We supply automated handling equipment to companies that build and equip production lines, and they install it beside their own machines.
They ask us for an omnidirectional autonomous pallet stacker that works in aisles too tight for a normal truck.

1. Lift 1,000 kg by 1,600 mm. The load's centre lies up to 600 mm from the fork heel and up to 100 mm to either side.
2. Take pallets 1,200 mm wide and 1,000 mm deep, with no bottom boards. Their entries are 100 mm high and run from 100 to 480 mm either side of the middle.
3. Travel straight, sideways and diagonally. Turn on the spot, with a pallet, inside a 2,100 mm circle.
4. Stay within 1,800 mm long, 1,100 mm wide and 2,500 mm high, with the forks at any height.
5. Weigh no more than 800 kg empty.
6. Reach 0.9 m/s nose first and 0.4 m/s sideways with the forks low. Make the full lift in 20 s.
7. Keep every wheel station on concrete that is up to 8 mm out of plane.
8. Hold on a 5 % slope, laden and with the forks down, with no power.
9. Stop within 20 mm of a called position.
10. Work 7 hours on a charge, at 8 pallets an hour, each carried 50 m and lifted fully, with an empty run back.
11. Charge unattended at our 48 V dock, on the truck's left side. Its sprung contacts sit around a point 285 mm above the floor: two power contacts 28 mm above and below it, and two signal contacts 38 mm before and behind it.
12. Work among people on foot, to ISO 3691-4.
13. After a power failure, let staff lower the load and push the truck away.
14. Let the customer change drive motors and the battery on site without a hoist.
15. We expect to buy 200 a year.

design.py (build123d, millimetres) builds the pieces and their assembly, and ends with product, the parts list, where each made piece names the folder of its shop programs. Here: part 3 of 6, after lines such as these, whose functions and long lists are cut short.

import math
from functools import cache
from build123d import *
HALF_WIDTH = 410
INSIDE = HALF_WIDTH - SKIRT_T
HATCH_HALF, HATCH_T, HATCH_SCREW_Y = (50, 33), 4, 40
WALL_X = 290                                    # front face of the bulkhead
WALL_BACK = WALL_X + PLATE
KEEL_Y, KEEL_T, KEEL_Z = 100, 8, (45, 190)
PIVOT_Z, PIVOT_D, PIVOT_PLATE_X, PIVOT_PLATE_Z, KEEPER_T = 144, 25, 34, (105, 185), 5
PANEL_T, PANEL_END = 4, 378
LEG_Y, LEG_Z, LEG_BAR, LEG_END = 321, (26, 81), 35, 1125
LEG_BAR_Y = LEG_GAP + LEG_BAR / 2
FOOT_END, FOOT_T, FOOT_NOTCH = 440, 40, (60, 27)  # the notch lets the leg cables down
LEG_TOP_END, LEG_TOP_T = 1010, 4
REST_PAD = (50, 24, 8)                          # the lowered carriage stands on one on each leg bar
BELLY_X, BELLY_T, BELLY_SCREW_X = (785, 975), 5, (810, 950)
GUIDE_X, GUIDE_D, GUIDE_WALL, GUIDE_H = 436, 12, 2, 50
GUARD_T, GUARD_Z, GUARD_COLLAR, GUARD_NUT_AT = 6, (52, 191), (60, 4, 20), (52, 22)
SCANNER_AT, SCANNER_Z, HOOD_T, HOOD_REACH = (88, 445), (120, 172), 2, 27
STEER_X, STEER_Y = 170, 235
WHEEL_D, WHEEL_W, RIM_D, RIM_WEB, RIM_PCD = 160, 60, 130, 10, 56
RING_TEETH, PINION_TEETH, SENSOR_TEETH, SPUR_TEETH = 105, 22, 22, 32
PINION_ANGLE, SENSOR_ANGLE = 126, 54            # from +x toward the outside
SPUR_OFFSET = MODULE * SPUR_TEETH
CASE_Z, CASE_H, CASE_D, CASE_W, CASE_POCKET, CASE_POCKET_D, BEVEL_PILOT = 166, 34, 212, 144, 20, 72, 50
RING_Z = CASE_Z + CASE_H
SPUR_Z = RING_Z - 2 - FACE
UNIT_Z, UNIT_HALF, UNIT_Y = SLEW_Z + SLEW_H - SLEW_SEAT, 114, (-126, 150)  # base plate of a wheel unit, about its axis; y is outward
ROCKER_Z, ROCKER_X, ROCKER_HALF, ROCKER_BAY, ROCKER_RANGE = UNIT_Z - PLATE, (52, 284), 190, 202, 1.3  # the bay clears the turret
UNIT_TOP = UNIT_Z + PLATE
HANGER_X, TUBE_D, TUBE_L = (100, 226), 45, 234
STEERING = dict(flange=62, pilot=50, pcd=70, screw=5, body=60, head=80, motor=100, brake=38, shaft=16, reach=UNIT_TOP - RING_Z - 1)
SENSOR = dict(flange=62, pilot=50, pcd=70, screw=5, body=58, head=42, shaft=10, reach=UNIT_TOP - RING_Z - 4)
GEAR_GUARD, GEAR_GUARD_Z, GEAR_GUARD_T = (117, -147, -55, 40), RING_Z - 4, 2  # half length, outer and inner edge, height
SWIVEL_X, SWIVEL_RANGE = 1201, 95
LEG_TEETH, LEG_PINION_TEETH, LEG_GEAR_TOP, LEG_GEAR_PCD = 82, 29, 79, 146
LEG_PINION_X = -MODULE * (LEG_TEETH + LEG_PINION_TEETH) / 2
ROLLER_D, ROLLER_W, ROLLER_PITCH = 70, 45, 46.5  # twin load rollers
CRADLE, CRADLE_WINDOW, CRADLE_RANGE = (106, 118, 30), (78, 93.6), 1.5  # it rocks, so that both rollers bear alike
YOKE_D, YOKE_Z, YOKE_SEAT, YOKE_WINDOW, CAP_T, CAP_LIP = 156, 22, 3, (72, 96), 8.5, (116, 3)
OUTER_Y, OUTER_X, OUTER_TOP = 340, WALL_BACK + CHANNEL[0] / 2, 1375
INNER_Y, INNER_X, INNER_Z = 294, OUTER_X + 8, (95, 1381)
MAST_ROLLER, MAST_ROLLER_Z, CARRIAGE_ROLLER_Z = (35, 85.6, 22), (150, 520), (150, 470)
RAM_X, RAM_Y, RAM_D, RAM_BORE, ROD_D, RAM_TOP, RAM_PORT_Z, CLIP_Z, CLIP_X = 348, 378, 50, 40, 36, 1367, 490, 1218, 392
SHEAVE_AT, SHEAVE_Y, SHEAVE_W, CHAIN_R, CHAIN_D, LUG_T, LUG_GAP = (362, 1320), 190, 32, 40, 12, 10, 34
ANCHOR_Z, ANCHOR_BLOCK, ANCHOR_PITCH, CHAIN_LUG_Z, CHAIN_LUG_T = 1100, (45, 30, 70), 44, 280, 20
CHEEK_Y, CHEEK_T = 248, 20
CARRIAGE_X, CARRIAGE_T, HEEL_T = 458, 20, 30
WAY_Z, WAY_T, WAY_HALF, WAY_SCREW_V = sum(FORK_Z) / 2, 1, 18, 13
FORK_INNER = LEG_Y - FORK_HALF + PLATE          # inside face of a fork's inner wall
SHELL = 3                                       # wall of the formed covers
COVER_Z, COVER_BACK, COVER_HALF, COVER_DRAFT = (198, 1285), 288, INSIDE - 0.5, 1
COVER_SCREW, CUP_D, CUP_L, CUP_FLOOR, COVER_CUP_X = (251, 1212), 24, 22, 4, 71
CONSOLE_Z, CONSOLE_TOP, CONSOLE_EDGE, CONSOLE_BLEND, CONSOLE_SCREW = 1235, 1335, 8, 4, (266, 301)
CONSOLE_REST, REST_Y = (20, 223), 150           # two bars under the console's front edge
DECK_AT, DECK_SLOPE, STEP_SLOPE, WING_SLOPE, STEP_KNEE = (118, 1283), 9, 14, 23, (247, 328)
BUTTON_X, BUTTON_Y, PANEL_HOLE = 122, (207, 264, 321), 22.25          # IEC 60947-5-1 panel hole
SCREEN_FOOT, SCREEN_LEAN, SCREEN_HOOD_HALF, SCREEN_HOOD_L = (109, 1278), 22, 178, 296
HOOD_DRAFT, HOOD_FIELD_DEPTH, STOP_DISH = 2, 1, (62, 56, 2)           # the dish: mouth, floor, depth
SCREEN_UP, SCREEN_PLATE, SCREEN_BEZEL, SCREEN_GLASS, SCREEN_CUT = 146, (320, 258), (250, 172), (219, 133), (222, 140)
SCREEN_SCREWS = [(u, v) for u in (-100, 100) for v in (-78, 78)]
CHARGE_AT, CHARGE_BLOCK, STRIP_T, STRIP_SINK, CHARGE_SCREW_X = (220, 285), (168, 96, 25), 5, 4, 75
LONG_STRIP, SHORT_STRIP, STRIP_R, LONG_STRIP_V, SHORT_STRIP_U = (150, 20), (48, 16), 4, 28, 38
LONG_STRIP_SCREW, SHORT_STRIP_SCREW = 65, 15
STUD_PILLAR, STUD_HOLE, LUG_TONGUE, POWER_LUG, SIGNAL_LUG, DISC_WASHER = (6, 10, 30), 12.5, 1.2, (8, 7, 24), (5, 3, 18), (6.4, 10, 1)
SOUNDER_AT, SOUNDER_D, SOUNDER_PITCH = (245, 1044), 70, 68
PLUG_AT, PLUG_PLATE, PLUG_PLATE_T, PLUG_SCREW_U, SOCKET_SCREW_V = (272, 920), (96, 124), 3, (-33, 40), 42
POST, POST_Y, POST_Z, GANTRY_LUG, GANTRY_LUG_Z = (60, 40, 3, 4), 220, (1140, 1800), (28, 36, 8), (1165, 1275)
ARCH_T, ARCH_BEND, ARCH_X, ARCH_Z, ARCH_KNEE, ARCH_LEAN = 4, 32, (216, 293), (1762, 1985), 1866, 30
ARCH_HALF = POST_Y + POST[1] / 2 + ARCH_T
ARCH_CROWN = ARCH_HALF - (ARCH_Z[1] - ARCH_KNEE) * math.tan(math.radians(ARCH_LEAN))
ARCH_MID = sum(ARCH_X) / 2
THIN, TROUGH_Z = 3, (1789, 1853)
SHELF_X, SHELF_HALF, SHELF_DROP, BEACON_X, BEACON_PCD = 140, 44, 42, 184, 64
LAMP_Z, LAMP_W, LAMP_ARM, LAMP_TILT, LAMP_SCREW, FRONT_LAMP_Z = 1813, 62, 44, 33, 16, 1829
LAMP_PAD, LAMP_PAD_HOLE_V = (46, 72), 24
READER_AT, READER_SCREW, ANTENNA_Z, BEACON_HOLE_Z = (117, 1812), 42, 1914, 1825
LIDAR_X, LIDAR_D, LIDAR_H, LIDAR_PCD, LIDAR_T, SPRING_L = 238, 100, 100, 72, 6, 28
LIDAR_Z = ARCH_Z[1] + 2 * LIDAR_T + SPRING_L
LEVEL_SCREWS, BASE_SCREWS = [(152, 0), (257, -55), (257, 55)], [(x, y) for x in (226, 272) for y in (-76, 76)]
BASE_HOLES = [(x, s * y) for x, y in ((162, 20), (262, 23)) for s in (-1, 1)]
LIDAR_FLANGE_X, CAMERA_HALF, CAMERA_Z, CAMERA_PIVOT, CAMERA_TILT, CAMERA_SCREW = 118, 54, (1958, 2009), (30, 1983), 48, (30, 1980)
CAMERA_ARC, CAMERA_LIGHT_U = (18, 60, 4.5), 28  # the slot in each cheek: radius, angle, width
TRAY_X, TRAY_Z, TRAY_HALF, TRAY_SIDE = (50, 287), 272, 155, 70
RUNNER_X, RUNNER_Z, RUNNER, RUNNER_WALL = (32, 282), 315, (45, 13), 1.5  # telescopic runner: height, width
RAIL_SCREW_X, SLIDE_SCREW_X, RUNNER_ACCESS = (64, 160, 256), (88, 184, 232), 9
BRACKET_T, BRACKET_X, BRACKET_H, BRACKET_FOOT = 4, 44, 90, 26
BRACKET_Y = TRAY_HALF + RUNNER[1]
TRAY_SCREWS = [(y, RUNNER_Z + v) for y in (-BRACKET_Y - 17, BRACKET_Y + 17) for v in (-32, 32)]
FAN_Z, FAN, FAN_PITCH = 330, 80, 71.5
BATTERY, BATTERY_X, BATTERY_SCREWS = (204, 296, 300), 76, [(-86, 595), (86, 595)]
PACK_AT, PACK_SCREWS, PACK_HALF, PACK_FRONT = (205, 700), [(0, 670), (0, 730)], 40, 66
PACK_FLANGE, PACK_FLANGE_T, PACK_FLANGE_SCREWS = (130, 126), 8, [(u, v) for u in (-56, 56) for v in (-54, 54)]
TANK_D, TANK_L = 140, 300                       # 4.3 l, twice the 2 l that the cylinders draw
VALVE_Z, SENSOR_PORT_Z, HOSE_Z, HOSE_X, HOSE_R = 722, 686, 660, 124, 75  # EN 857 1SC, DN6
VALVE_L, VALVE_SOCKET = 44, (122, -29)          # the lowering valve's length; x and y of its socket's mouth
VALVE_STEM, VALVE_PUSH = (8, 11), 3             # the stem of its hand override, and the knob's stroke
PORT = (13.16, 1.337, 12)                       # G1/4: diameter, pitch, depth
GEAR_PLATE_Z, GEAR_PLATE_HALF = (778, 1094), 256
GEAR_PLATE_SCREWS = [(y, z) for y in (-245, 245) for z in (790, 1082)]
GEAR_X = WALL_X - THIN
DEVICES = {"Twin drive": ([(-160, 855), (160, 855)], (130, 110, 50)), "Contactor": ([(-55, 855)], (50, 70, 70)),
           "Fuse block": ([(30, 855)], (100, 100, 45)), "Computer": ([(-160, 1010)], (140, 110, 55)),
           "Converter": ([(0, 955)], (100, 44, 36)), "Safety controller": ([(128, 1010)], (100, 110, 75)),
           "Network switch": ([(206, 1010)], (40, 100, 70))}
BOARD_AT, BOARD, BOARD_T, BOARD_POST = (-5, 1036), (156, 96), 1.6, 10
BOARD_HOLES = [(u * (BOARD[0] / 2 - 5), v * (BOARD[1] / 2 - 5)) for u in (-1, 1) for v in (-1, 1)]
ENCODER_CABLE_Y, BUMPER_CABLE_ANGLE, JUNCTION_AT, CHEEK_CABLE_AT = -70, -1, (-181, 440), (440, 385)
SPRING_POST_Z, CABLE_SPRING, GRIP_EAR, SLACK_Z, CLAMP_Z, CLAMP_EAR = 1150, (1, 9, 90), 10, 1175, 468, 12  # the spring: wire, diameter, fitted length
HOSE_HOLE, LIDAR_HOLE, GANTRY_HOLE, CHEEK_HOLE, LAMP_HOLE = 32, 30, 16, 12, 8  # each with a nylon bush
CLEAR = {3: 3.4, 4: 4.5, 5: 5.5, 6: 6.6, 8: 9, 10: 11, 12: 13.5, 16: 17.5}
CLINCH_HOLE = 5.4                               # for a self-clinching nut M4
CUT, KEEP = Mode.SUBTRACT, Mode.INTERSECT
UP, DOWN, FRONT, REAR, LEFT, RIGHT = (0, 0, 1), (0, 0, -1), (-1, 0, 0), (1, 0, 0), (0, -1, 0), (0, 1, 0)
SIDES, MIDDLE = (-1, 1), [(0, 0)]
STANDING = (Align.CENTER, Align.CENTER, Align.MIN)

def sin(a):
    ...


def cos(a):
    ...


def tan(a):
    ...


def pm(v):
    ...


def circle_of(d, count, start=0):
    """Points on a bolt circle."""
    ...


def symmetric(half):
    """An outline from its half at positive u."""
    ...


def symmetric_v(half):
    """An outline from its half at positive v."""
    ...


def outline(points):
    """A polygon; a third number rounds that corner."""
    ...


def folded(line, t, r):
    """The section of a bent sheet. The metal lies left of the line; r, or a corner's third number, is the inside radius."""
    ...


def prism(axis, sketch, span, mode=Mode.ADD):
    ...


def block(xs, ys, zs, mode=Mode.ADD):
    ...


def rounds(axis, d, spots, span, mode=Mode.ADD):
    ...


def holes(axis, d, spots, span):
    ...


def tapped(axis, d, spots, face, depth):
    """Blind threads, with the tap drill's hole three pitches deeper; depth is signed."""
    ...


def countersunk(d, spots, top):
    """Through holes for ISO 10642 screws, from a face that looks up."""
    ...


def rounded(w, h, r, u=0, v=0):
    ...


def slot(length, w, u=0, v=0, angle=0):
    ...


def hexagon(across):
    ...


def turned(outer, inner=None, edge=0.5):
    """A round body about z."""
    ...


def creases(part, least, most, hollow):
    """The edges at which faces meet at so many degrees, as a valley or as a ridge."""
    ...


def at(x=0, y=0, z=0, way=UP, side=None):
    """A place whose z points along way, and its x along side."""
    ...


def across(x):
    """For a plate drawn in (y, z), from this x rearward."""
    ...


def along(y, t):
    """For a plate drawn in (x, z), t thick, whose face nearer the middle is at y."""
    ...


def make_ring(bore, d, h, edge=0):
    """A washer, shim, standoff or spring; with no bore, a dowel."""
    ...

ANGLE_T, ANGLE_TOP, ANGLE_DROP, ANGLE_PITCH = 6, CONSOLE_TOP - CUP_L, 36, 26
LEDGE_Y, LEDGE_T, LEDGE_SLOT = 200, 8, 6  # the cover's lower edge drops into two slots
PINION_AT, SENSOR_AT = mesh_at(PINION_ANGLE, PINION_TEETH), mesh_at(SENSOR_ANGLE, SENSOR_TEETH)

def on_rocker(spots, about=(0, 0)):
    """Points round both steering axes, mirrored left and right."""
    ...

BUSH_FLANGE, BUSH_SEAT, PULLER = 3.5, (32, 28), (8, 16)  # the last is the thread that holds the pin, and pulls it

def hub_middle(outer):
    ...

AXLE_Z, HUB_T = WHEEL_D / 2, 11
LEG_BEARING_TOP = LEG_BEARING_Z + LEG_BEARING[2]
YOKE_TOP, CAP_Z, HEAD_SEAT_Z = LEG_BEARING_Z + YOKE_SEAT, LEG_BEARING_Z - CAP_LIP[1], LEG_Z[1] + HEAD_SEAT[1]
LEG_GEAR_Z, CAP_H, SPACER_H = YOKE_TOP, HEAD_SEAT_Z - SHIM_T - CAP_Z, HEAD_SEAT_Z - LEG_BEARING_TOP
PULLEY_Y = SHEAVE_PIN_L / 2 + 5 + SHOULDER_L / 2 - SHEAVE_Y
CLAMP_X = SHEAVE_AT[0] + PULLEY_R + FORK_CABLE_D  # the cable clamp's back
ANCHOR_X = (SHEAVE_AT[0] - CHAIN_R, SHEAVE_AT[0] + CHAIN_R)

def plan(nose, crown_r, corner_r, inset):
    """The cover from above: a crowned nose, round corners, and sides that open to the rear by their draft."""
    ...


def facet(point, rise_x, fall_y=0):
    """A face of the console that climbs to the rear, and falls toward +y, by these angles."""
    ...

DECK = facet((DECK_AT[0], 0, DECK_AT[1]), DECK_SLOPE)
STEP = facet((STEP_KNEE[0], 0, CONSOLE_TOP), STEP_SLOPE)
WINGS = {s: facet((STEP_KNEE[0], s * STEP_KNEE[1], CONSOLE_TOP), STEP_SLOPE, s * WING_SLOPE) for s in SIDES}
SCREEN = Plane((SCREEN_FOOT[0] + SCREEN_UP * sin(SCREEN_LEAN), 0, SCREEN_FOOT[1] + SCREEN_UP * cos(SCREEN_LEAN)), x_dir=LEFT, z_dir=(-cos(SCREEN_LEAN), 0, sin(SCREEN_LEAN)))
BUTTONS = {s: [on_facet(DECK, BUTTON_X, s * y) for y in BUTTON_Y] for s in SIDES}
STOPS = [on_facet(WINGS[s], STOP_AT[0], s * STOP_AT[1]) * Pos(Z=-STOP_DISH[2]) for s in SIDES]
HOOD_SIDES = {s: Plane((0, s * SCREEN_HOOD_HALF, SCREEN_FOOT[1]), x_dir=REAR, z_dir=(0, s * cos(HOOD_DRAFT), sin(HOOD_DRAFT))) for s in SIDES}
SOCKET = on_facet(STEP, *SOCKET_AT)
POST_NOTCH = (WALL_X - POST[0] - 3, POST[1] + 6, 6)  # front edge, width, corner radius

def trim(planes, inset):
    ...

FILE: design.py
@cache
def console_core():
    """Deck, step and screen hood with sharp edges, one edge radius under the outer face."""
    r, foot = CONSOLE_EDGE, CONSOLE_Z - 30
    risers = [Plane((176, 0, 1292), z_dir=(cos(18), 0, -sin(18)))] + [Plane((176, s * 316, 1292), z_dir=(cos(38), s * sin(38), -tan(18))) for s in SIDES]
    with BuildPart() as well:
        block((0, 220), pm(HALF_WIDTH), (CONSOLE_Z, CONSOLE_TOP + 20))
        trim([-DECK, *risers], -r)
    with BuildPart() as hood:
        block((60, COVER_BACK + 14), pm(200), (foot + 50, 1600))
        trim([SCREEN, Plane(SCREEN.from_local_coords((0, SCREEN_HOOD_L - SCREEN_UP, 0)), z_dir=SCREEN.y_dir)], r)
        trim(HOOD_SIDES.values(), r)
    with BuildPart() as core:
        extrude(Pos(0, 0, foot) * plan(58, 2400, 69, SHELL + 0.2 + r), amount=160, taper=2.5)
        trim([Plane.XY.offset(CONSOLE_TOP), STEP, *WINGS.values(), *(facet(WINGS[s].origin, 0, s * WING_SLOPE) for s in SIDES)], r)
        add(well.part, mode=CUT)
        add(hood.part)
        trim([Plane.YZ.offset(COVER_BACK + 4)], 0)
    return core.part


def stop_dish(inset):
    mouth, floor, depth = STOP_DISH
    shift = inset * math.tan(math.atan2(depth, (mouth - floor) / 2) / 2)
    with BuildPart(mode=Mode.PRIVATE) as dish:
        revolve(Plane.XZ * outline([(0, -inset), (floor / 2 + shift, -inset, 3 + inset), (mouth - floor / 2 + shift, 2 * depth - inset), (0, 2 * depth - inset)]), Axis.Z)
    return dish.part


@cache
def console_form(inset):
    with BuildPart() as form:
        add(console_core())
        offset(amount=CONSOLE_EDGE - inset, kind=Kind.ARC)
        fillet(creases(form.part, 5, 170, True), CONSOLE_BLEND + inset)
        for place in STOPS:
            add(place * stop_dish(inset), mode=CUT)
        fillet([edge for edge in creases(form.part, 10, 45, False) if any((edge @ 0.5 - place.position).length < STOP_DISH[0] * 0.6 for place in STOPS)], 2 + SHELL - inset)
    return form.part


def post_notch(s):
    front, width, r = POST_NOTCH
    return rounded(100, width, r, front + 50, s * POST_Y)


def hood_field(s):
    # The sunk field in the hood's side is routed, and ends where the cutter clears the step
    corners = [(158, 1336, 6), (276, 1350, 6), (276, 1482, 6), (224, 1503, 8)]
    return HOOD_SIDES[s] * outline([(x, -s * (z - SCREEN_FOOT[1]), r) for x, z, r in corners])


def screen_window():
    return rounded(*SCREEN_CUT, 6)


@cache
def make_console():
    with BuildPart() as console:
        add(console_form(0))
        add(console_form(SHELL), mode=CUT)
        block((0, COVER_BACK), pm(HALF_WIDTH), (CONSOLE_Z, 1600), KEEP)
        for s in SIDES:
            prism("z", post_notch(s), (CONSOLE_TOP - 20, CONSOLE_TOP + 1), CUT)
            extrude(hood_field(s), amount=HOOD_FIELD_DEPTH, both=True, mode=CUT)
        holes("z", CUP_D, [(CONSOLE_SCREW[0], y) for y in pm(CONSOLE_SCREW[1])], (CONSOLE_TOP - 10, CONSOLE_TOP))
        with Locations(*BUTTONS[-1], *BUTTONS[1], *STOPS, SOCKET):
            Cylinder(PANEL_HOLE / 2, 4 * SHELL, mode=CUT)
        extrude(SCREEN * screen_window(), amount=2 * SHELL, both=True, mode=CUT)
        with Locations(*[SCREEN.location * Pos(*spot) for spot in SCREEN_SCREWS]):
            Cylinder(CLEAR[4] / 2, 4 * SHELL, mode=CUT)
    return console.part


@cache
def make_console_angle():
    reach = WALL_X - CONSOLE_SCREW[0]
    with BuildPart() as angle:
        prism("y", folded([(0, -ANGLE_DROP - 12), (0, 0), (-reach - 14, 0)], ANGLE_T, ANGLE_T), pm(24))
        holes("z", 6, [(-reach, 0)], (-ANGLE_T, 0))
        holes("x", CLEAR[6], [(y, -ANGLE_DROP) for y in pm(ANGLE_PITCH / 2)], (-ANGLE_T, 0))
    return angle.part


@cache
def make_console_rest():
    with BuildPart() as rest:
        rounds("z", CONSOLE_REST[0], MIDDLE, (0, CONSOLE_REST[1]))
        tapped("z", 8, MIDDLE, 0, 18)
    return rest.part


@cache
def make_screen_plate():
    with BuildPart() as plate:
        prism("z", rounded(*SCREEN_PLATE, 16), (0, THIN))
        prism("z", screen_window(), (0, THIN), CUT)
        holes("z", CLEAR[4], SCREEN_SCREWS, (0, THIN))
    return plate.part


BEZEL_T = 7


@cache
def make_screen():
    with BuildPart() as screen:
        prism("z", rounded(*SCREEN_BEZEL, 6), (0, BEZEL_T))
        chamfer(screen.edges().group_by(Axis.Z)[-1], 2)
        prism("z", rounded(SCREEN_CUT[0] - 2, SCREEN_CUT[1] - 2, 6), (-36, 0))
        block(pm(SCREEN_GLASS[0] / 2), pm(SCREEN_GLASS[1] / 2), (BEZEL_T - 1.5, BEZEL_T), CUT)
        holes("z", 4, SCREEN_SCREWS, (0, BEZEL_T - 1))
    return screen.part


@cache
def make_screen_glass():
    with BuildPart() as glass:
        Box(*SCREEN_GLASS, 1.2, align=STANDING)
    return glass.part


@cache
def make_switch_body(d, h, bore=0):
    """A 22 mm panel device: bezel over z = 0, threaded barrel and contact block under it."""
    with BuildPart() as body:
        rounds("z", d, MIDDLE, (0, h))
        chamfer(body.edges().sort_by(Axis.Z)[-1], min(h / 2, 1))
        rounds("z", 22, MIDDLE, (-16, 0))
        prism("z", rounded(15, 15, 2), (-40, -16))
        if bore:
            holes("z", bore, MIDDLE, (h - 2, h))
    return body.part


@cache
def make_service_socket():
    with BuildPart() as socket:
        add(make_switch_body(30, 5))
        prism("z", rounded(50, 50, 3), (0, 1.5))
        prism("z", rounded(34, 34, 4), (0, 5))
        holes("z", 3, [(u, v) for u in pm(21) for v in pm(21)], (0, 1.5))
    return socket.part


@cache
def make_button_cap(d, h):
    with BuildPart() as cap:
        rounds("z", d, MIDDLE, (0, h))
        fillet(cap.edges().sort_by(Axis.Z)[-1], 1)
    return cap.part


@cache
def make_selector_knob():
    with BuildPart() as knob:
        rounds("z", 24, MIDDLE, (0, 5))
        prism("y", outline([(-12, 5), (12, 5), (12, 17, 3), (-12, 15, 3)]), pm(3))
    return knob.part


@cache
def make_switch_key():
    with BuildPart() as latchkey:
        rounds("z", 22, MIDDLE, (0, 6))
        rounds("z", 14, MIDDLE, (6, 10))
        rounds("y", 21, [(0, 21)], pm(1.2))
        block(pm(4), pm(1.2), (10, 14))
        holes("y", 4, [(0, 26)], pm(2))
    return latchkey.part


@cache
def make_mushroom():
    with BuildPart() as mushroom:
        revolve(Plane.XZ * outline([(0, 0), (12, 0), (12, 5), (14.5, 5), (14.5, 18), (20, 20), (20, 25, 2), (0, 27)]), Axis.Z)
    return mushroom.part


@cache
def make_socket_cap():
    with BuildPart() as cap:
        turned([(24, 12), (29, 8)], edge=1)
        prism("x", folded([(11, 17), (21, 17), (21, 0.5)], 1.5, 3), pm(3))
    return cap.part


# ================================================================ left side: charging plate, sounder, battery plug
STRIPS = [(LONG_STRIP, 0, v) for v in pm(LONG_STRIP_V)] + [(SHORT_STRIP, u, 0) for u in pm(SHORT_STRIP_U)]
STRIP_SCREWS = [(u, v) for u in pm(LONG_STRIP_SCREW) for v in pm(LONG_STRIP_V)] + [(u, 0) for u in pm(SHORT_STRIP_U + SHORT_STRIP_SCREW)]
STRIP_STUDS = [(0, v) for v in pm(LONG_STRIP_V)] + [(u, 0) for u in pm(SHORT_STRIP_U - SHORT_STRIP_SCREW)]
CHARGE_SCREWS, CHARGE_GRIP = [(u, 0) for u in pm(CHARGE_SCREW_X)], 16


def strip_pockets():
    return [rounded(w + 0.6, h + 0.6, STRIP_R + 0.3, u, v) for (w, h), u, v in STRIPS]


def charge_outline():
    return rounded(*CHARGE_BLOCK[:2], 2)


@cache
def make_charge_block():
    top = CHARGE_BLOCK[2]
    with BuildPart() as insulator:
        prism("z", charge_outline(), (0, top))
        for pocket in strip_pockets():
            prism("z", pocket, (top - STRIP_SINK, top), CUT)
        holes("z", 4, STRIP_SCREWS, (0, top))
        holes("z", STUD_HOLE, STRIP_STUDS, (0, top))
        holes("z", CLEAR[4], CHARGE_SCREWS, (0, top))
        holes("z", 10, CHARGE_SCREWS, (CHARGE_GRIP, top))
    return insulator.part


@cache
def make_power_strip():
    with BuildPart() as strip:
        prism("z", rounded(*LONG_STRIP, STRIP_R), (0, STRIP_T))
        countersunk(4, [(u, 0) for u in pm(LONG_STRIP_SCREW)], STRIP_T)
        countersunk(6, MIDDLE, STRIP_T)
    return strip.part


@cache
def make_signal_strip():
    with BuildPart() as strip:
        prism("z", rounded(*SHORT_STRIP, STRIP_R), (0, STRIP_T))
        countersunk(4, [(SHORT_STRIP_SCREW, 0)], STRIP_T)
        countersunk(6, [(-SHORT_STRIP_SCREW, 0)], STRIP_T)
    return strip.part


@cache
def make_cable_lug(barrel, cable_d, reach):
    """A ring lug about its stud; the cable leaves along x."""
    with BuildPart() as lug:
        prism("z", slot(20, 12, 4), (0, LUG_TONGUE))
        rounds("x", barrel, [(0, barrel / 2 + 0.2)], (11, reach))
        holes("x", cable_d, [(0, barrel / 2 + 0.2)], (14, reach))
        holes("z", DISC_WASHER[0], MIDDLE, (0, LUG_TONGUE))
    return lug.part


@cache
def make_sounder():
    with BuildPart() as sounder:
        prism("z", rounded(SOUNDER_PITCH + 12, SOUNDER_PITCH + 12, 6), (-8, 0))
        rounds("z", SOUNDER_D + 4, MIDDLE, (-42, -8))
        revolve(Plane.XZ * outline([(22, -24), (34, -24), (34, 0), (22, 0)]), Axis.Z, mode=CUT)
        holes("z", 46, MIDDLE, (-6, 0))
        with Locations(*[Rot(Z=turn) * Pos(28, 0, -24) for turn in (70, 190, 310)]):  # webs in the horn
            Box(14, 2, 16, align=STANDING)
        holes("z", 3, circle_of(8, 4), (-9, 0))
        holes("z", 4, [(u, v) for u in pm(SOUNDER_PITCH / 2) for v in pm(SOUNDER_PITCH / 2)], (-8, 0))
    return sounder.part


@cache
def make_plug_plate():
    with BuildPart() as plate:
        prism("z", rounded(*PLUG_PLATE, 2, sum(PLUG_SCREW_U) / 2), (0, PLUG_PLATE_T))
        prism("z", rounded(26, 60, 3), (0, PLUG_PLATE_T), CUT)
        holes("z", CLEAR[4], [(u, 0) for u in PLUG_SCREW_U], (0, PLUG_PLATE_T))
        holes("z", CLEAR[4], [(0, v) for v in pm(SOCKET_SCREW_V)], (0, PLUG_PLATE_T))
    return plate.part


@cache
def make_battery_socket():
    with BuildPart() as socket:
        prism("z", rounded(30, 98, 4), (-10, 0))
        prism("z", rounded(30, 64, 3), (-50, -10))
        prism("z", rounded(24, 56, 3), (-24, 0), CUT)
        holes("z", 4, [(0, v) for v in pm(SOCKET_SCREW_V)], (-10, 0))
    return socket.part


@cache
def make_battery_plug():
    with BuildPart() as plug:
        prism("z", rounded(24, 56, 3), (-24, 34))
        prism("x", outline(symmetric([(26, 12), (54, 40, 10), (54, 73, 16)])), pm(7))
        prism("x", outline(symmetric([(28, 26), (44, 44, 6), (44, 62, 8)])), pm(7), CUT)
        prism("z", rounded(16, 50, 3), (26, 46))
        prism("z", slot(56, 5, angle=90), (70, 73), CUT)
    return plug.part

# ================================================================ gantry
@cache
def make_post():
    depth, width, wall, r = POST
    with BuildPart() as post:
        prism("z", rounded(depth, width, r), (0, POST_Z[1] - POST_Z[0]))
        prism("z", rounded(depth - 2 * wall, width - 2 * wall, r - wall), (0, POST_Z[1] - POST_Z[0]), CUT)
    return post.part


@cache
def make_post_lug():
    with BuildPart() as lug:
        Box(*GANTRY_LUG, align=STANDING)
        holes("z", CLEAR[8], MIDDLE, (0, GANTRY_LUG[2]))
    return lug.part


ANTENNAS = [at(ARCH_MID, s * (ARCH_HALF - (ANTENNA_Z - ARCH_KNEE) * tan(ARCH_LEAN)), ANTENNA_Z, (0, s * cos(ARCH_LEAN), sin(ARCH_LEAN)), REAR) for s in SIDES]
ANTENNA_SCREWS = [(0, v) for v in pm(26)]


@cache
def make_arch():
    half = [(ARCH_HALF, ARCH_Z[0]), (ARCH_HALF, ARCH_KNEE), (ARCH_CROWN, ARCH_Z[1])]
    top = (ARCH_Z[1] - ARCH_T, ARCH_Z[1])
    with BuildPart() as arch:
        prism("x", folded(symmetric(half), ARCH_T, ARCH_BEND), ARCH_X)
        prism("z", outline(symmetric_v([(ARCH_X[0] + 1, 148), (ARCH_X[0], 148), (172, 86, 120), (132, 44, 30)])), top)
        holes("z", LIDAR_HOLE, [(LIDAR_X, 0)], top)
        holes("z", 12, LEVEL_SCREWS, top)
        holes("z", 4, BASE_SCREWS, top)
        holes("y", 4, [(ARCH_MID + u, LAMP_Z) for u in pm(LAMP_SCREW)], pm(ARCH_HALF))
        holes("y", LAMP_HOLE, [(ARCH_MID, LAMP_Z)], pm(ARCH_HALF))
        with Locations(*ANTENNAS):
            Cylinder(6, 3 * ARCH_T, mode=CUT)
            with Locations(*ANTENNA_SCREWS):
                Cylinder(2, 3 * ARCH_T, mode=CUT)
    return arch.part


@cache
def make_rear_plate():
    half, top = ARCH_HALF - ARCH_T, ARCH_Z[1] - ARCH_T
    knee, shoulder = ARCH_KNEE - ARCH_T * tan(ARCH_LEAN / 2), ARCH_CROWN - ARCH_T * tan(45 - ARCH_LEAN / 2)
    with BuildPart() as plate:
        prism("z", outline(symmetric([(POST_Y + 4, TROUGH_Z[0]), (POST_Y + 4, ARCH_Z[0]), (half, ARCH_Z[0]), (half, knee, ARCH_BEND), (shoulder, top, ARCH_BEND)])), (0, THIN))
        prism("z", outline(symmetric([(218, TROUGH_Z[1], 3), (156, 1952, 14)])), (0, THIN), CUT)
    return plate.part


@cache
def make_front_plate():
    with BuildPart() as plate:
        add(make_rear_plate())
        holes("z", 3, [(READER_AT[0] + u, READER_AT[1]) for u in pm(READER_SCREW)], (0, THIN))
        holes("z", GANTRY_HOLE, [READER_AT, (0, BEACON_HOLE_Z)], (0, THIN))
    return plate.part


@cache
def make_trough_floor():
    with BuildPart() as floor:
        Box(ARCH_X[1] - ARCH_X[0] - 2 * THIN, 2 * POST_Y - POST[1], THIN, align=STANDING)
    return floor.part


@cache
def make_beacon_shelf():
    """About the beacon's axis."""
    front, back, bend = SHELF_X - BEACON_X, ARCH_X[0] - BEACON_X, 2 * ARCH_T + 1
    with BuildPart() as shelf:
        prism("x", folded(symmetric([(SHELF_HALF, -SHELF_DROP), (SHELF_HALF, 0)]), ARCH_T, ARCH_T), (front + bend, back))
        prism("y", folded([(0, 0), (front, 0), (front, -SHELF_DROP)], ARCH_T, ARCH_T), pm(SHELF_HALF - bend))
        holes("z", 4, circle_of(BEACON_PCD, 3, 60), (-ARCH_T, 0))
        holes("z", GANTRY_HOLE, MIDDLE, (-ARCH_T, 0))
        holes("x", 4, [(y, FRONT_LAMP_Z - TROUGH_Z[1]) for y in pm(LAMP_SCREW)], (front, front + ARCH_T))
        holes("x", LAMP_HOLE, [(0, FRONT_LAMP_Z - TROUGH_Z[1])], (front, front + ARCH_T))
        holes("y", CLEAR[4], [(back - 11, -28)], pm(SHELF_HALF))
    return shelf.part


@cache
def make_beacon():
    with BuildPart() as beacon:
        turned([(80, 8), (50, 14), (53, 2), (50, 6), (53, 2), (50, 16)])
        holes("z", CLEAR[4], circle_of(BEACON_PCD, 3, 60), (0, 8))
    return beacon.part


@cache
def make_lamp_pad():
    with BuildPart() as pad:
        prism("z", rounded(*LAMP_PAD, 2), (-THIN, 0))
        holes("z", CLEAR[4], [(u, 0) for u in pm(LAMP_SCREW)] + [(0, v) for v in pm(LAMP_PAD_HOLE_V)], (-THIN, 0))
        holes("z", LAMP_HOLE, MIDDLE, (-THIN, 0))
    return pad.part


@cache
def make_lamp_bracket():
    half = LAMP_W / 2 + HOOD_T
    with BuildPart() as bracket:
        prism("y", folded(symmetric([(half, LAMP_ARM + 10), (half, 0)])[::-1], HOOD_T, HOOD_T), pm(13))
        prism("x", outline(symmetric([(13, -1), (13, LAMP_ARM + 10, 9)])), pm(half), KEEP)
        holes("z", CLEAR[4], [(u, 0) for u in pm(LAMP_SCREW)], (0, HOOD_T))
        holes("z", LAMP_HOLE, MIDDLE, (0, HOOD_T))
        holes("x", CLEAR[5], [(0, LAMP_ARM)], pm(half))
    return bracket.part


def lamp_outline(less=0):
    return outline(symmetric([(21 - less, less - 22, 5), (LAMP_W / 2 - less, -6, 4), (LAMP_W / 2 - less, 6, 4), (21 - less, 22 - less, 5)]))


@cache
def make_lamp():
    """About its pivot, shining along z."""
    with BuildPart() as lamp:
        prism("z", lamp_outline(), (-16, 34))
        loft([Pos(0, 0, z) * lamp_outline().face().scale(k) for z, k in ((-16, 1), (-32, 0.55))], ruled=True)
        for s in SIDES:
            holes("x", 5, MIDDLE, (s * LAMP_W / 2, s * (LAMP_W / 2 - 10)))
    return lamp.part


@cache
def make_lamp_lens():
    with BuildPart() as lens:
        prism("z", lamp_outline(2), (34, 35.5))
    return lens.part


@cache
def make_antenna():
    with BuildPart() as antenna:
        prism("z", rounded(36, 72, 3), (0, 2))
        prism("z", hexagon(14), (2, 10))
        rounds("z", 13, MIDDLE, (10, 50))
        with Locations((0, 0, 24)):  # the knuckle's seam and pin
            add(make_ring(11.6, 14, 1), mode=CUT)
        for s in SIDES:
            holes("x", 3, [(0, 34)], (s * 5.5, s * 7))
        prism("y", outline(symmetric([(7, 44), (11, 50), (11, 172, 8)])), pm(3))
        holes("z", CLEAR[4], ANTENNA_SCREWS, (0, 2))
    return antenna.part


@cache
def make_reader():
    with BuildPart() as reader:
        prism("z", rounded(2 * READER_SCREW + 14, 30, 3), (0, 3))
        prism("z", rounded(66, 56, 6, 0, -12), (0, 58))
        prism("x", outline([(16, 6), (19, 6), (21, 40, 200), (16, 76), (14, 76), (16, 56)]), pm(36))  # visor
        block(pm(30), (-42, -40), (30, 70))
        rounds("z", 18, [(0, -12)], (58, 61))
        holes("z", 11, [(0, -12)], (59, 61))
        holes("z", CLEAR[3], [(u, 0) for u in pm(READER_SCREW)], (0, 3))
    return reader.part


@cache
def make_lidar_base():
    with BuildPart() as base:
        prism("z", outline(symmetric_v([(44, 87, 4), (-22, 87, 4), (-24, 70, 8), (-62, 60, 30), (-98, 24, 20)])), (0, LIDAR_T))
        holes("z", LIDAR_HOLE, MIDDLE, (0, LIDAR_T))
        holes("z", CLEAR[6], [(x - LIDAR_X, y) for x, y in LEVEL_SCREWS], (0, LIDAR_T))
        holes("z", CLEAR[4], [(x - LIDAR_X, y) for x, y in BASE_SCREWS + BASE_HOLES], (0, LIDAR_T))
    return base.part


@cache
def make_lidar_plate():
    """About the lidar's axis; three sprung screws level it."""
    front = LIDAR_FLANGE_X - LIDAR_X
    with BuildPart() as plate:
        prism("y", folded([(49, 0), (front, 0), (front, CAMERA_Z[0] - LIDAR_Z)], LIDAR_T, LIDAR_T + 1), pm(66))
        block((front, front + 16), pm(14), (-44, 0), CUT)
        holes("z", LIDAR_HOLE, MIDDLE, (-LIDAR_T, 0))
        holes("z", CLEAR[4], circle_of(LIDAR_PCD, 3), (-LIDAR_T, 0))
        holes("z", 6, [(x - LIDAR_X, y) for x, y in LEVEL_SCREWS], (-LIDAR_T, 0))
        holes("x", 5, [(y, CAMERA_SCREW[1] - LIDAR_Z) for y in pm(CAMERA_SCREW[0])], (front, front + LIDAR_T))
    return plate.part


LIDAR_FOOT, LIDAR_CAP = 20, 11


@cache
def make_lidar():
    with BuildPart() as foot:
        turned([(LIDAR_D, 4), (LIDAR_D - 2, 1.5)] * 3 + [(LIDAR_D, LIDAR_FOOT - 16.5)], edge=0.3)
        with BuildSketch(Plane.XY.offset(1), mode=Mode.PRIVATE) as field:  # the ribs leave a plain field in front
            Circle(LIDAR_D / 2)
            Rectangle(LIDAR_D, 46, align=(Align.MAX, Align.CENTER), mode=KEEP)
        extrude(field.sketch, amount=LIDAR_FOOT - 2)
        holes("z", 4, circle_of(LIDAR_PCD, 3), (0, 10))
    return foot.part


@cache
def make_lidar_window():
    with BuildPart() as window:
        Cone(LIDAR_D / 2, LIDAR_D / 2 - 1, LIDAR_H - LIDAR_FOOT - LIDAR_CAP, align=STANDING)
    return window.part


@cache
def make_level_spring():
    """A die spring of flat wire with ground ends, as it is fitted."""
    pitch, wire = SPRING_L / 7, (3.5, 2)
    with BuildPart() as spring:
        coil = Wire([Edge.make_helix(pitch, pitch, 5.25)])
        with BuildPart(mode=Mode.PRIVATE) as turn:
            sweep(Plane.XZ * rounded(*wire, 0.5, 5.25), coil, is_frenet=True)
        with Locations(*[(0, 0, k * pitch) for k in range(7)]):
            add(turn.part)
        with Locations((0, 0, 0), (0, 0, SPRING_L - wire[1] - 0.2)):
            add(make_ring(6.8, 14.2, wire[1] + 0.2))
        rounds("z", 20, MIDDLE, (0, SPRING_L), KEEP)
    return spring.part


@cache
def make_camera_bracket():
    reach = LIDAR_FLANGE_X - CAMERA_PIVOT[0]
    with BuildPart() as bracket:
        prism("z", folded(symmetric_v([(-reach - 14, -CAMERA_HALF), (0, -CAMERA_HALF)]), THIN, THIN), [z - CAMERA_PIVOT[1] for z in CAMERA_Z])
        holes("y", CLEAR[5], [(-reach, 0)], pm(CAMERA_HALF))
        with BuildSketch(mode=Mode.PRIVATE) as arc:
            with BuildLine(mode=Mode.PRIVATE) as middle:
                CenterArc((-reach, 0), CAMERA_ARC[0], -CAMERA_ARC[1] / 2, CAMERA_ARC[1])
            SlotArc(middle.edge(), CAMERA_ARC[2])
        prism("y", arc.sketch, pm(CAMERA_HALF), CUT)
        holes("x", CLEAR[5], [(y, CAMERA_SCREW[1] - CAMERA_PIVOT[1]) for y in pm(CAMERA_SCREW[0])], (-THIN, 0))
        holes("x", 22, [(0, 10)], (-THIN, 0))
    return bracket.part


@cache
def make_camera():
    """About its pivot, looking along z."""
    half = CAMERA_HALF - THIN
    with BuildPart() as camera:
        prism("z", rounded(90, 54, 4), (-12, 22))
        rounds("x", 16, MIDDLE, pm(half))
        rounds("z", 14, [(28, 14)], (-46, -12))  # angled M12 plug
        rounds("x", 14, [(14, -40)], (-8, 28))
        holes("y", 7, [(u, 8) for u in pm(CAMERA_LIGHT_U)], (26, 27))  # the lights are sunk
        for s in SIDES:
            holes("x", 5, MIDDLE, (s * half, s * (half - 10)))
    return camera.part


@cache
def make_camera_window():
    with BuildPart() as window:
        prism("z", rounded(90, 54, 4), (22, 24))
    return window.part


# ================================================================ supply and control
FAN_SCREWS = [(u, FAN_Z + v) for u in pm(FAN_PITCH / 2) for v in pm(FAN_PITCH / 2)]
BATTERY_TOP = TRAY_Z + THIN + BATTERY[2]


@cache
def make_battery_tray():
    """A drawer with four flanges; the front one carries the fan."""
    (front, back), bend = TRAY_X, 2 * THIN + 1
    with BuildPart() as tray:
        prism("y", folded([(front, FAN_Z + 50), (front, TRAY_Z), (back, TRAY_Z), (back, TRAY_Z + 30)], THIN, THIN), pm(TRAY_HALF - bend))
        prism("x", folded(symmetric([(TRAY_HALF, TRAY_Z + TRAY_SIDE), (TRAY_HALF, TRAY_Z)])[::-1], THIN, THIN), (front + bend, back - bend))
        for s in SIDES:
            block((front, front + bend), (s * 55, s * (TRAY_HALF - bend)), (TRAY_Z + 30, FAN_Z + 50), CUT)
        holes("y", 4, [(x, RUNNER_Z) for x in SLIDE_SCREW_X], pm(TRAY_HALF))
        holes("x", FAN - 6, [(0, FAN_Z)], (front, front + THIN))
        holes("x", 4, FAN_SCREWS, (front, front + THIN))
    return tray.part


@cache
def make_runner_bracket():
    """Its web's inner face lies on y = 0, and z = 0 is the runner's middle."""
    with BuildPart() as bracket:
        prism("z", folded([(BRACKET_X, 0), (WALL_X, 0), (WALL_X, BRACKET_FOOT)], BRACKET_T, BRACKET_T), pm(BRACKET_H / 2))
        prism("y", outline(symmetric_v([(WALL_X, BRACKET_H / 2), (WALL_X - 40, BRACKET_H / 2), (BRACKET_X, RUNNER[0] / 2, 5)])), (0, BRACKET_FOOT), KEEP)
        holes("y", 4, [(x, 0) for x in RAIL_SCREW_X], (0, BRACKET_T))
        holes("y", RUNNER_ACCESS, [(x, 0) for x in SLIDE_SCREW_X], (0, BRACKET_T))
        holes("x", CLEAR[8], [(y - BRACKET_Y, z - RUNNER_Z) for y, z in TRAY_SCREWS if y > 0], (WALL_X - BRACKET_T, WALL_X))
    return bracket.part


@cache
def make_runner(fixed):
    """Either channel of a runner, placed as its bracket; the balls, middle member and end stop between them aren't drawn."""
    (height, width), t = RUNNER, RUNNER_WALL
    back, lips, half = (0, t + 0.5 - width, height / 2) if fixed else (-width, -t - 0.5, height / 2 - t - 0.05)
    screws, passing = (RAIL_SCREW_X, SLIDE_SCREW_X) if fixed else (SLIDE_SCREW_X, RAIL_SCREW_X)
    with BuildPart() as channel:
        block(RUNNER_X, (back, lips), pm(half))
        block(RUNNER_X, (back + math.copysign(t, lips - back), lips), pm(half - t), CUT)
        holes("y", CLEAR[4], [(x, 0) for x in screws], pm(width))
        holes("y", RUNNER_ACCESS, [(x, 0) for x in passing], pm(width))
    return channel.part


@cache
def make_fan():
    with BuildPart() as fan:
        prism("z", rounded(FAN, FAN, 4), (0, 25))
        holes("z", FAN - 4, MIDDLE, (0, 25))
        rounds("z", 32, MIDDLE, (0, 22))
        with PolarLocations(0, 7):
            with Locations(Location((26, 0, 12), (40, 0, 0))):
                Box(26, 20, 1.2)
        holes("z", CLEAR[4], [(u, v - FAN_Z) for u, v in FAN_SCREWS], (0, 25))
    return fan.part


BATTERY_POSTS = [(18, -110), (18, 60), (18, -60), (18, -30), (18, 110)]  # load +, load -, charge +, charge -, signal


@cache
def make_battery():
    depth, width, height = BATTERY
    back, foot = WALL_X - BATTERY_X, TRAY_Z + THIN
    with BuildPart() as battery:
        prism("z", rounded(depth, width, 8, depth / 2), (0, height))
        block((depth - 10, back), pm(120), (height - 20, height))
        block((back - 5, back), pm(120), (height, height + 30))
        for s in SIDES:  # a handle for each of two people
            prism("y", folded([(164, height), (164, height + 36), (40, height + 36), (40, height)], 8, 6), (s * 128, s * 142))
        rounds("z", 18, BATTERY_POSTS, (height, height + 10))
        holes("x", CLEAR[8], [(y, z - foot) for y, z in BATTERY_SCREWS], (back - 5, back))
    return battery.part


@cache
def make_valve_block():
    back, port = WALL_X - PACK_AT[0], [(0, SENSOR_PORT_Z - PACK_AT[1])]
    hose = (HOSE_X - PACK_AT[0], HOSE_Z - PACK_AT[1])
    with BuildPart() as valves:
        block((-PACK_FRONT, back), pm(PACK_HALF), pm(PACK_FLANGE[1] / 2))
        rounds("x", 34, [(0, VALVE_Z - PACK_AT[1])], (-PACK_FRONT - VALVE_L, -PACK_FRONT))  # lowering valve and its socket
        rounds("y", 14, [(VALVE_SOCKET[0] - PACK_AT[0], VALVE_Z - PACK_AT[1])], (VALVE_SOCKET[1], 0))
        rounds("x", VALVE_STEM[0], [(0, VALVE_Z - PACK_AT[1])], (-PACK_FRONT - VALVE_L - VALVE_STEM[1], -PACK_FRONT - VALVE_L))
        holes("x", PORT[0], port, (-PACK_FRONT, PORT[2] - PACK_FRONT))
        holes("x", 10, [(y, z - PACK_AT[1]) for y, z in PACK_SCREWS], (back - 18, back))
        for s in SIDES:
            block((hose[0] - 9, -PACK_FRONT), (s * 11, s * 29), (hose[1] - 9, hose[1] + 9))  # elbow
            rounds("y", PORT[0], [hose], (s * 29, s * PACK_HALF))
            holes("y", 6, PACK_FLANGE_SCREWS, (s * PACK_HALF, s * (PACK_HALF - 16)))
    return valves.part


@cache
def make_lowering_knob():
    with BuildPart() as knob:
        add(make_button_cap(22, 13))
        holes("z", VALVE_STEM[0] - 0.04, MIDDLE, (0, VALVE_STEM[1] - VALVE_PUSH))
    return knob.part


@cache
def make_pressure_sensor():
    with BuildPart() as sensor:
        rounds("z", PORT[0], MIDDLE, (1 - PORT[2], 45))
        prism("z", hexagon(22), (0, 8))
        rounds("z", 20, MIDDLE, (8, 35))
    return sensor.part


PUMP_TERMINALS, PUMP_END = [(-15, 20), (-37, 20)], 222


def pack_flange():
    prism("z", rounded(*PACK_FLANGE, 8), (0, PACK_FLANGE_T))
    holes("z", CLEAR[6], PACK_FLANGE_SCREWS, (0, PACK_FLANGE_T))


@cache
def make_pump_motor():
    with BuildPart() as motor:
        pack_flange()
        turned([(114, 184), (118, 30)], edge=2)
        rounds("z", 14, PUMP_TERMINALS, (0, PUMP_END))
    return motor.part


@cache
def make_oil_tank():
    with BuildPart() as tank:
        pack_flange()
        rounds("z", 104, MIDDLE, (0, 30))
        rounds("z", TANK_D, MIDDLE, (30, 30 + TANK_L))
        fillet(tank.edges().sort_by(Axis.Z)[-1], 20)
        rounds("y", 30, [(0, 250)], (-TANK_D / 2 - 12, 0))  # filler and breather, on top
    return tank.part


def device_ears(size):
    return [(0, v) for v in pm(size[1] / 2 + 6)] if size[0] < 90 or size[1] > 60 else [(u, 0) for u in pm(size[0] / 2 + 6)]


DEVICE_SCREWS = [(y + u, z + v) for spots, size in DEVICES.values() for y, z in spots for u, v in device_ears(size)]


@cache
def make_electrical_plate():
    low, high = GEAR_PLATE_Z
    with BuildPart() as plate:
        prism("z", rounded(2 * GEAR_PLATE_HALF, high - low, 6, 0, (low + high) / 2), (0, THIN))
        holes("z", CLEAR[6], GEAR_PLATE_SCREWS, (0, THIN))
        holes("z", CLINCH_HOLE, DEVICE_SCREWS, (0, THIN))
        holes("z", 3, [(BOARD_AT[0] + u, BOARD_AT[1] + v) for u, v in BOARD_HOLES], (0, THIN))
    return plate.part


@cache
def make_device(size):
    width, height, depth = size
    ears = device_ears(size)
    with BuildPart() as device:
        prism("z", rounded(width, height, 3), (0, depth - 8))
        for v in pm(height / 4):
            block(pm(width / 2 - 4), (v - 7, v + 7), (depth - 8, depth))
        prism("z", slot(2 * max(ears[1]) + 11, 16, angle=90 * (ears[1][0] == 0)), (0, 3))
        holes("z", CLEAR[4], ears, (0, 3))
    return device.part


@cache
def make_relay_board():
    with BuildPart() as board:
        Box(*BOARD, BOARD_T, align=STANDING)
        holes("z", 3.2, BOARD_HOLES, (0, BOARD_T))
    return board.part


# ================================================================ where everything stands; left copies come first
def facing(way, places):
    return [at(*place, way) for place in places]


def on(bases, spots, z=0, way=UP):
    """Places at (u, v, z) in each of these frames."""
    return [base * at(u, v, z, way) for base in bases for u, v in spots]


def mesh_turn(line, driver_turn, driver_teeth, teeth):
    """How far a gear is turned to mesh with one whose centre sees it at the angle line."""
    return line + 180 + 180 / teeth + (line - driver_turn) * driver_teeth / teeth


HOME = Location()
STEERS = [Pos(STEER_X, s * STEER_Y) for s in SIDES]
TURRETS = [base * Rot(Z=turn) for base, turn in zip(STEERS, (0, 180))]   # gearboxes look inward
WHEELS = [turret * at(0, WHEEL_W / 2, AXLE_Z, LEFT, REAR) for turret in TURRETS]
TRACTIONS = [base * Pos(Z=UNIT_TOP) for base in STEERS]
STEERINGS = [Pos(x, y, UNIT_TOP) for x, y in on_rocker(MIDDLE, PINION_AT)]
SENSORS = [Pos(x, y, UNIT_TOP) for x, y in on_rocker(MIDDLE, SENSOR_AT)]
STEERING_MOTORS = [base * Rot(Z=90 * s) for base, s in zip(STEERINGS, SIDES)]  # sockets look inward
PINIONS = [base * Rot(Z=mesh_turn(s * PINION_ANGLE, 90 + 90 * s, RING_TEETH, PINION_TEETH)) for base, s in zip(STEERINGS, SIDES)]
SENSOR_SHAFTS = [base * Rot(Z=mesh_turn(s * SENSOR_ANGLE, 90 + 90 * s, RING_TEETH, SENSOR_TEETH)) for base, s in zip(SENSORS, SIDES)]
BEVEL_INPUTS = [turret * Pos(0, SPUR_OFFSET) * Rot(Z=mesh_turn(90, 0, SPUR_TEETH, SPUR_TEETH)) for turret in TURRETS]
LEGS = [Pos(SWIVEL_X, s * LEG_Y) for s in SIDES]
LEG_PINIONS = [leg * Pos(LEG_PINION_X) * Rot(Z=mesh_turn(180, 0, LEG_TEETH, LEG_PINION_TEETH)) for leg in LEGS]
AXLES = [leg * Pos(Z=ROLLER_D / 2) for leg in LEGS]
LOAD_ROLLERS = [axle * Pos(Y=y) for axle in AXLES for y in pm(ROLLER_PITCH / 2)]
AXLE_ENDS = [axle * at(0, s * CRADLE[1] / 2, 0, (0, s, 0)) for axle in AXLES for s in SIDES]
CABLE_WAYS = [at(0, s * FORK_INNER, WAY_Z, (0, s, 0), REAR) for s in SIDES]
CLAMP = at(CLAMP_X, PULLEY_Y + CLAMP_EAR, CLAMP_Z, FRONT, LEFT)
RUNNERS = [at(0, s * BRACKET_Y, RUNNER_Z, (0, 0, s), REAR) for s in SIDES]
BELLIES = [at(BELLY_X[0], s * LEG_Y, LEG_Z[0], DOWN, REAR) for s in SIDES]
MAST_STUBS = [at(OUTER_X, s * INNER_Y, z, (0, s, 0)) for s in SIDES for z in MAST_ROLLER_Z]
CARRIAGE_STUBS = [at(INNER_X, s * CHEEK_Y, z, (0, s, 0)) for s in SIDES for z in CARRIAGE_ROLLER_Z]
SHEAVES = [at(SHEAVE_AT[0], s * SHEAVE_Y, SHEAVE_AT[1], (0, s, 0)) for s in SIDES]
PULLEY = at(SHEAVE_AT[0], PULLEY_Y, SHEAVE_AT[1], RIGHT)
RAMS = [Pos(RAM_X, s * RAM_Y) for s in SIDES]
ANCHORS = [Pos(ANCHOR_X[0], s * SHEAVE_Y, ANCHOR_Z) for s in SIDES]
CHAIN_LUGS = [Pos(ANCHOR_X[1], s * SHEAVE_Y, CHAIN_LUG_Z) for s in SIDES]
SCANNERS = [Pos(SCANNER_AT[0], s * SCANNER_AT[1]) for s in SIDES]
GUARDS = {z: [at(0, s * HALF_WIDTH, z + GUARD_T / 2, (0, 0, s), REAR) for s in SIDES] for z in GUARD_Z}
HATCH = at(HATCH_T, 0, PIVOT_Z, FRONT, LEFT)
CHARGE, SOUNDER, PLUG = (at(x, -INSIDE - t, z, LEFT, REAR) for (x, z), t in ((CHARGE_AT, PANEL_T), (SOUNDER_AT, 0), (PLUG_AT, PANEL_T)))
STRIP_Z = CHARGE_BLOCK[2] - STRIP_SINK
LUGS = [CHARGE * at(u, v, STRIP_Z - STUD_PILLAR[2], DOWN, way) for (u, v), way in zip(STRIP_STUDS, (FRONT, FRONT, REAR, RIGHT))]
COVER_CUPS = facing(FRONT, [(COVER_CUP_X + CUP_L, y, COVER_SCREW[1]) for y in pm(COVER_SCREW[0])])
CONSOLE_CUPS = [Pos(CONSOLE_SCREW[0], y, ANGLE_TOP) for y in pm(CONSOLE_SCREW[1])]
SHELF, LIDAR = Pos(BEACON_X, 0, TROUGH_Z[1]), Pos(LIDAR_X, 0, LIDAR_Z)
LAMP_FEET = [at(ARCH_MID, -ARCH_HALF - THIN, LAMP_Z, LEFT, REAR), at(ARCH_MID, ARCH_HALF + THIN, LAMP_Z, RIGHT, FRONT), at(SHELF_X, 0, FRONT_LAMP_Z, FRONT, LEFT)]
LAMPS = [foot * Pos(Z=LAMP_ARM) * Rot(X=LAMP_TILT) for foot in LAMP_FEET]
READER = at(ARCH_X[0], *READER_AT, FRONT, LEFT)
CAMERA = at(CAMERA_PIVOT[0], 0, CAMERA_PIVOT[1], FRONT, LEFT) * Rot(X=CAMERA_TILT)
PACK = Pos(PACK_AT[0], 0, PACK_AT[1])
PACK_ENDS = [PACK * at(0, s * PACK_HALF, 0, (0, s, 0), REAR) for s in SIDES]
BOARD_PLACE = at(GEAR_X - BOARD_POST, *BOARD_AT, FRONT, LEFT)
JUNCTION_PLACE = at(CARRIAGE_X, *JUNCTION_AT, FRONT, LEFT)
PANEL_DEVICES = [*BUTTONS[-1], *BUTTONS[1], *STOPS, SOCKET]


def lifted(bases, z):
    return [base * Pos(Z=z) for base in bases]


def on_wall(x, spots, way=FRONT):
    return facing(way, [(x, y, z) for y, z in spots])


def in_hub(gears, blank, length):
    """A set screw of this length that bears on the gear's shaft."""
    return [gear * at(0, blank["inner"][0][0] / 2 - 0.05 + length, hub_middle(blank["outer"]), RIGHT) for gear in gears]


def either_side(bases, half):
    return [base * at(s * half, 0, 0, (s, 0, 0)) for base in bases for s in SIDES]


# name: (material, finish, places)
STEEL, STRONG, GEAR_STEEL, ACETAL = "mild steel S235", "structural steel S355", "alloy steel 42CrMo4", "acetal (POM)"
DARK, GREY, BLACK, ZINC, OILED = "#363636 paint", "#5a5a5a paint", "#343434 plastic", "zinc steel", "blackened steel"
MADE = {
    "Bulkhead": (STRONG, DARK, [across(WALL_X)]),
    "Skirt": (STEEL, DARK, [HOME]),
    "Sill": (STEEL, DARK, [HOME]),
    "Keel": (STEEL, DARK, [along(s * KEEL_Y, KEEL_T) for s in SIDES]),
    "Pivot plate": (STRONG, DARK, [Pos(Z=PIVOT_Z) * across(PIVOT_PLATE_X)]),
    "Cover ledge": (STEEL, DARK, [along(s * LEDGE_Y, LEDGE_T) for s in SIDES]),
    "Left panel": (STEEL, DARK, [Pos(Y=-INSIDE)]),
    "Right panel": (STEEL, DARK, [Pos(Y=INSIDE)]),
    "Leg bar": (STRONG, DARK, [Pos(WALL_BACK, s * (LEG_Y + k * LEG_BAR_Y), LEG_Z[0]) for s in SIDES for k in (1, -1)]),
    "Mast foot": (STRONG, DARK, [at(WALL_BACK, s * LEG_Y, LEG_Z[1] - FOOT_T / 2, (0, 0, s), REAR) * Pos(Z=-FOOT_T / 2) for s in SIDES]),
    "Leg top": (STEEL, DARK, [Pos(FOOT_END, s * LEG_Y, LEG_Z[1] - LEG_TOP_T) for s in SIDES]),
    "Rest pad": (STRONG, DARK, [Pos(CARRIAGE_X + REST_PAD[0] / 2, s * (LEG_Y + k * LEG_BAR_Y), LEG_Z[1]) for s in SIDES for k in (1, -1)]),
    "Head plate": (STRONG, "#4a4a4a paint", lifted(LEGS, LEG_Z[1])),
    "Leg band": (STEEL, DARK, lifted(LEGS, LEG_Z[1])),
    "Belly plate": (STEEL, DARK, BELLIES),
    "Fork guide": (STEEL, DARK, [Pos(GUIDE_X, s * (INSIDE + GUIDE_D / 2), LEG_Z[1] - 38) for s in SIDES]),
    "Top guard": (STEEL, DARK, GUARDS[GUARD_Z[1]]),
    "Low guard": (STEEL, DARK, GUARDS[GUARD_Z[0]]),
    "Guard collar": (STEEL, DARK, lifted(SCANNERS, GUARD_Z[0] + GUARD_T)),
    "Left hood": (STEEL, DARK, SCANNERS[:1]),
    "Right hood": (STEEL, DARK, SCANNERS[1:]),
    "Hatch": (STEEL, DARK, [HATCH]),
    "Outer channel": (STRONG, DARK, [Pos(OUTER_X, s * OUTER_Y, LEG_Z[1]) * Rot(Z=90 + 90 * s) for s in SIDES]),
    "Clip block": (STEEL, DARK, [at(CLIP_X, s * OUTER_Y, CLIP_Z, (0, s, 0), REAR) for s in SIDES]),
    "Rocker plate": (STRONG, DARK, [Pos(Z=ROCKER_Z)]),
    "Unit plate": (STRONG, DARK, [Pos(Z=UNIT_Z) * turret * Rot(Z=180) for turret in TURRETS]),
    "Rocker hanger": (STRONG, DARK, [Pos(Z=PIVOT_Z) * across(x) for x in HANGER_X]),
    "Rocker tube": (STRONG, DARK, facing(REAR, [(ROCKER_X[0], 0, PIVOT_Z)])),
    "Rocker bush": ("phosphor bronze", "bronze", [at(ROCKER_X[0] - BUSH_FLANGE, 0, PIVOT_Z, REAR), at(ROCKER_X[0] + TUBE_L + BUSH_FLANGE, 0, PIVOT_Z, FRONT)]),
    "Rocker pin": ("hardened shaft steel", "steel", facing(REAR, [(PIVOT_PLATE_X, 0, PIVOT_Z)])),
    "Pin keeper": (STRONG, ZINC, [at(PIVOT_PLATE_X, 0, PIVOT_Z, FRONT, LEFT)]),
    "Gear guard": (STEEL, DARK, lifted(TURRETS, GEAR_GUARD_Z)),

    "Ring gear": (GEAR_STEEL, OILED, lifted(TURRETS, RING_Z)),
    "Gear case": ("aluminium 6061-T6", "aluminium", lifted(TURRETS, CASE_Z)),
    "Input gear": (GEAR_STEEL, OILED, lifted(TURRETS, SPUR_Z)),
    "Output gear": (GEAR_STEEL, OILED, lifted(BEVEL_INPUTS, SPUR_Z)),
    "Steering pinion": (GEAR_STEEL, OILED, lifted(PINIONS, -STEERING["reach"])),
    "Sensor gear": (ACETAL, "white plastic", lifted(SENSOR_SHAFTS, -SENSOR["reach"])),
    "Rim": ("steel C45", ZINC, WHEELS),
    "Swivel cap": ("steel C45", OILED, lifted(LEGS, CAP_Z)),
    "Swivel spacer": ("steel C45", OILED, lifted(LEGS, LEG_BEARING_TOP)),
    "Leg gear": (GEAR_STEEL, OILED, lifted(LEGS, LEG_GEAR_Z)),
    "Yoke": ("steel C45", OILED, lifted(LEGS, YOKE_Z)),
    "Cradle": ("steel C45", OILED, AXLES),
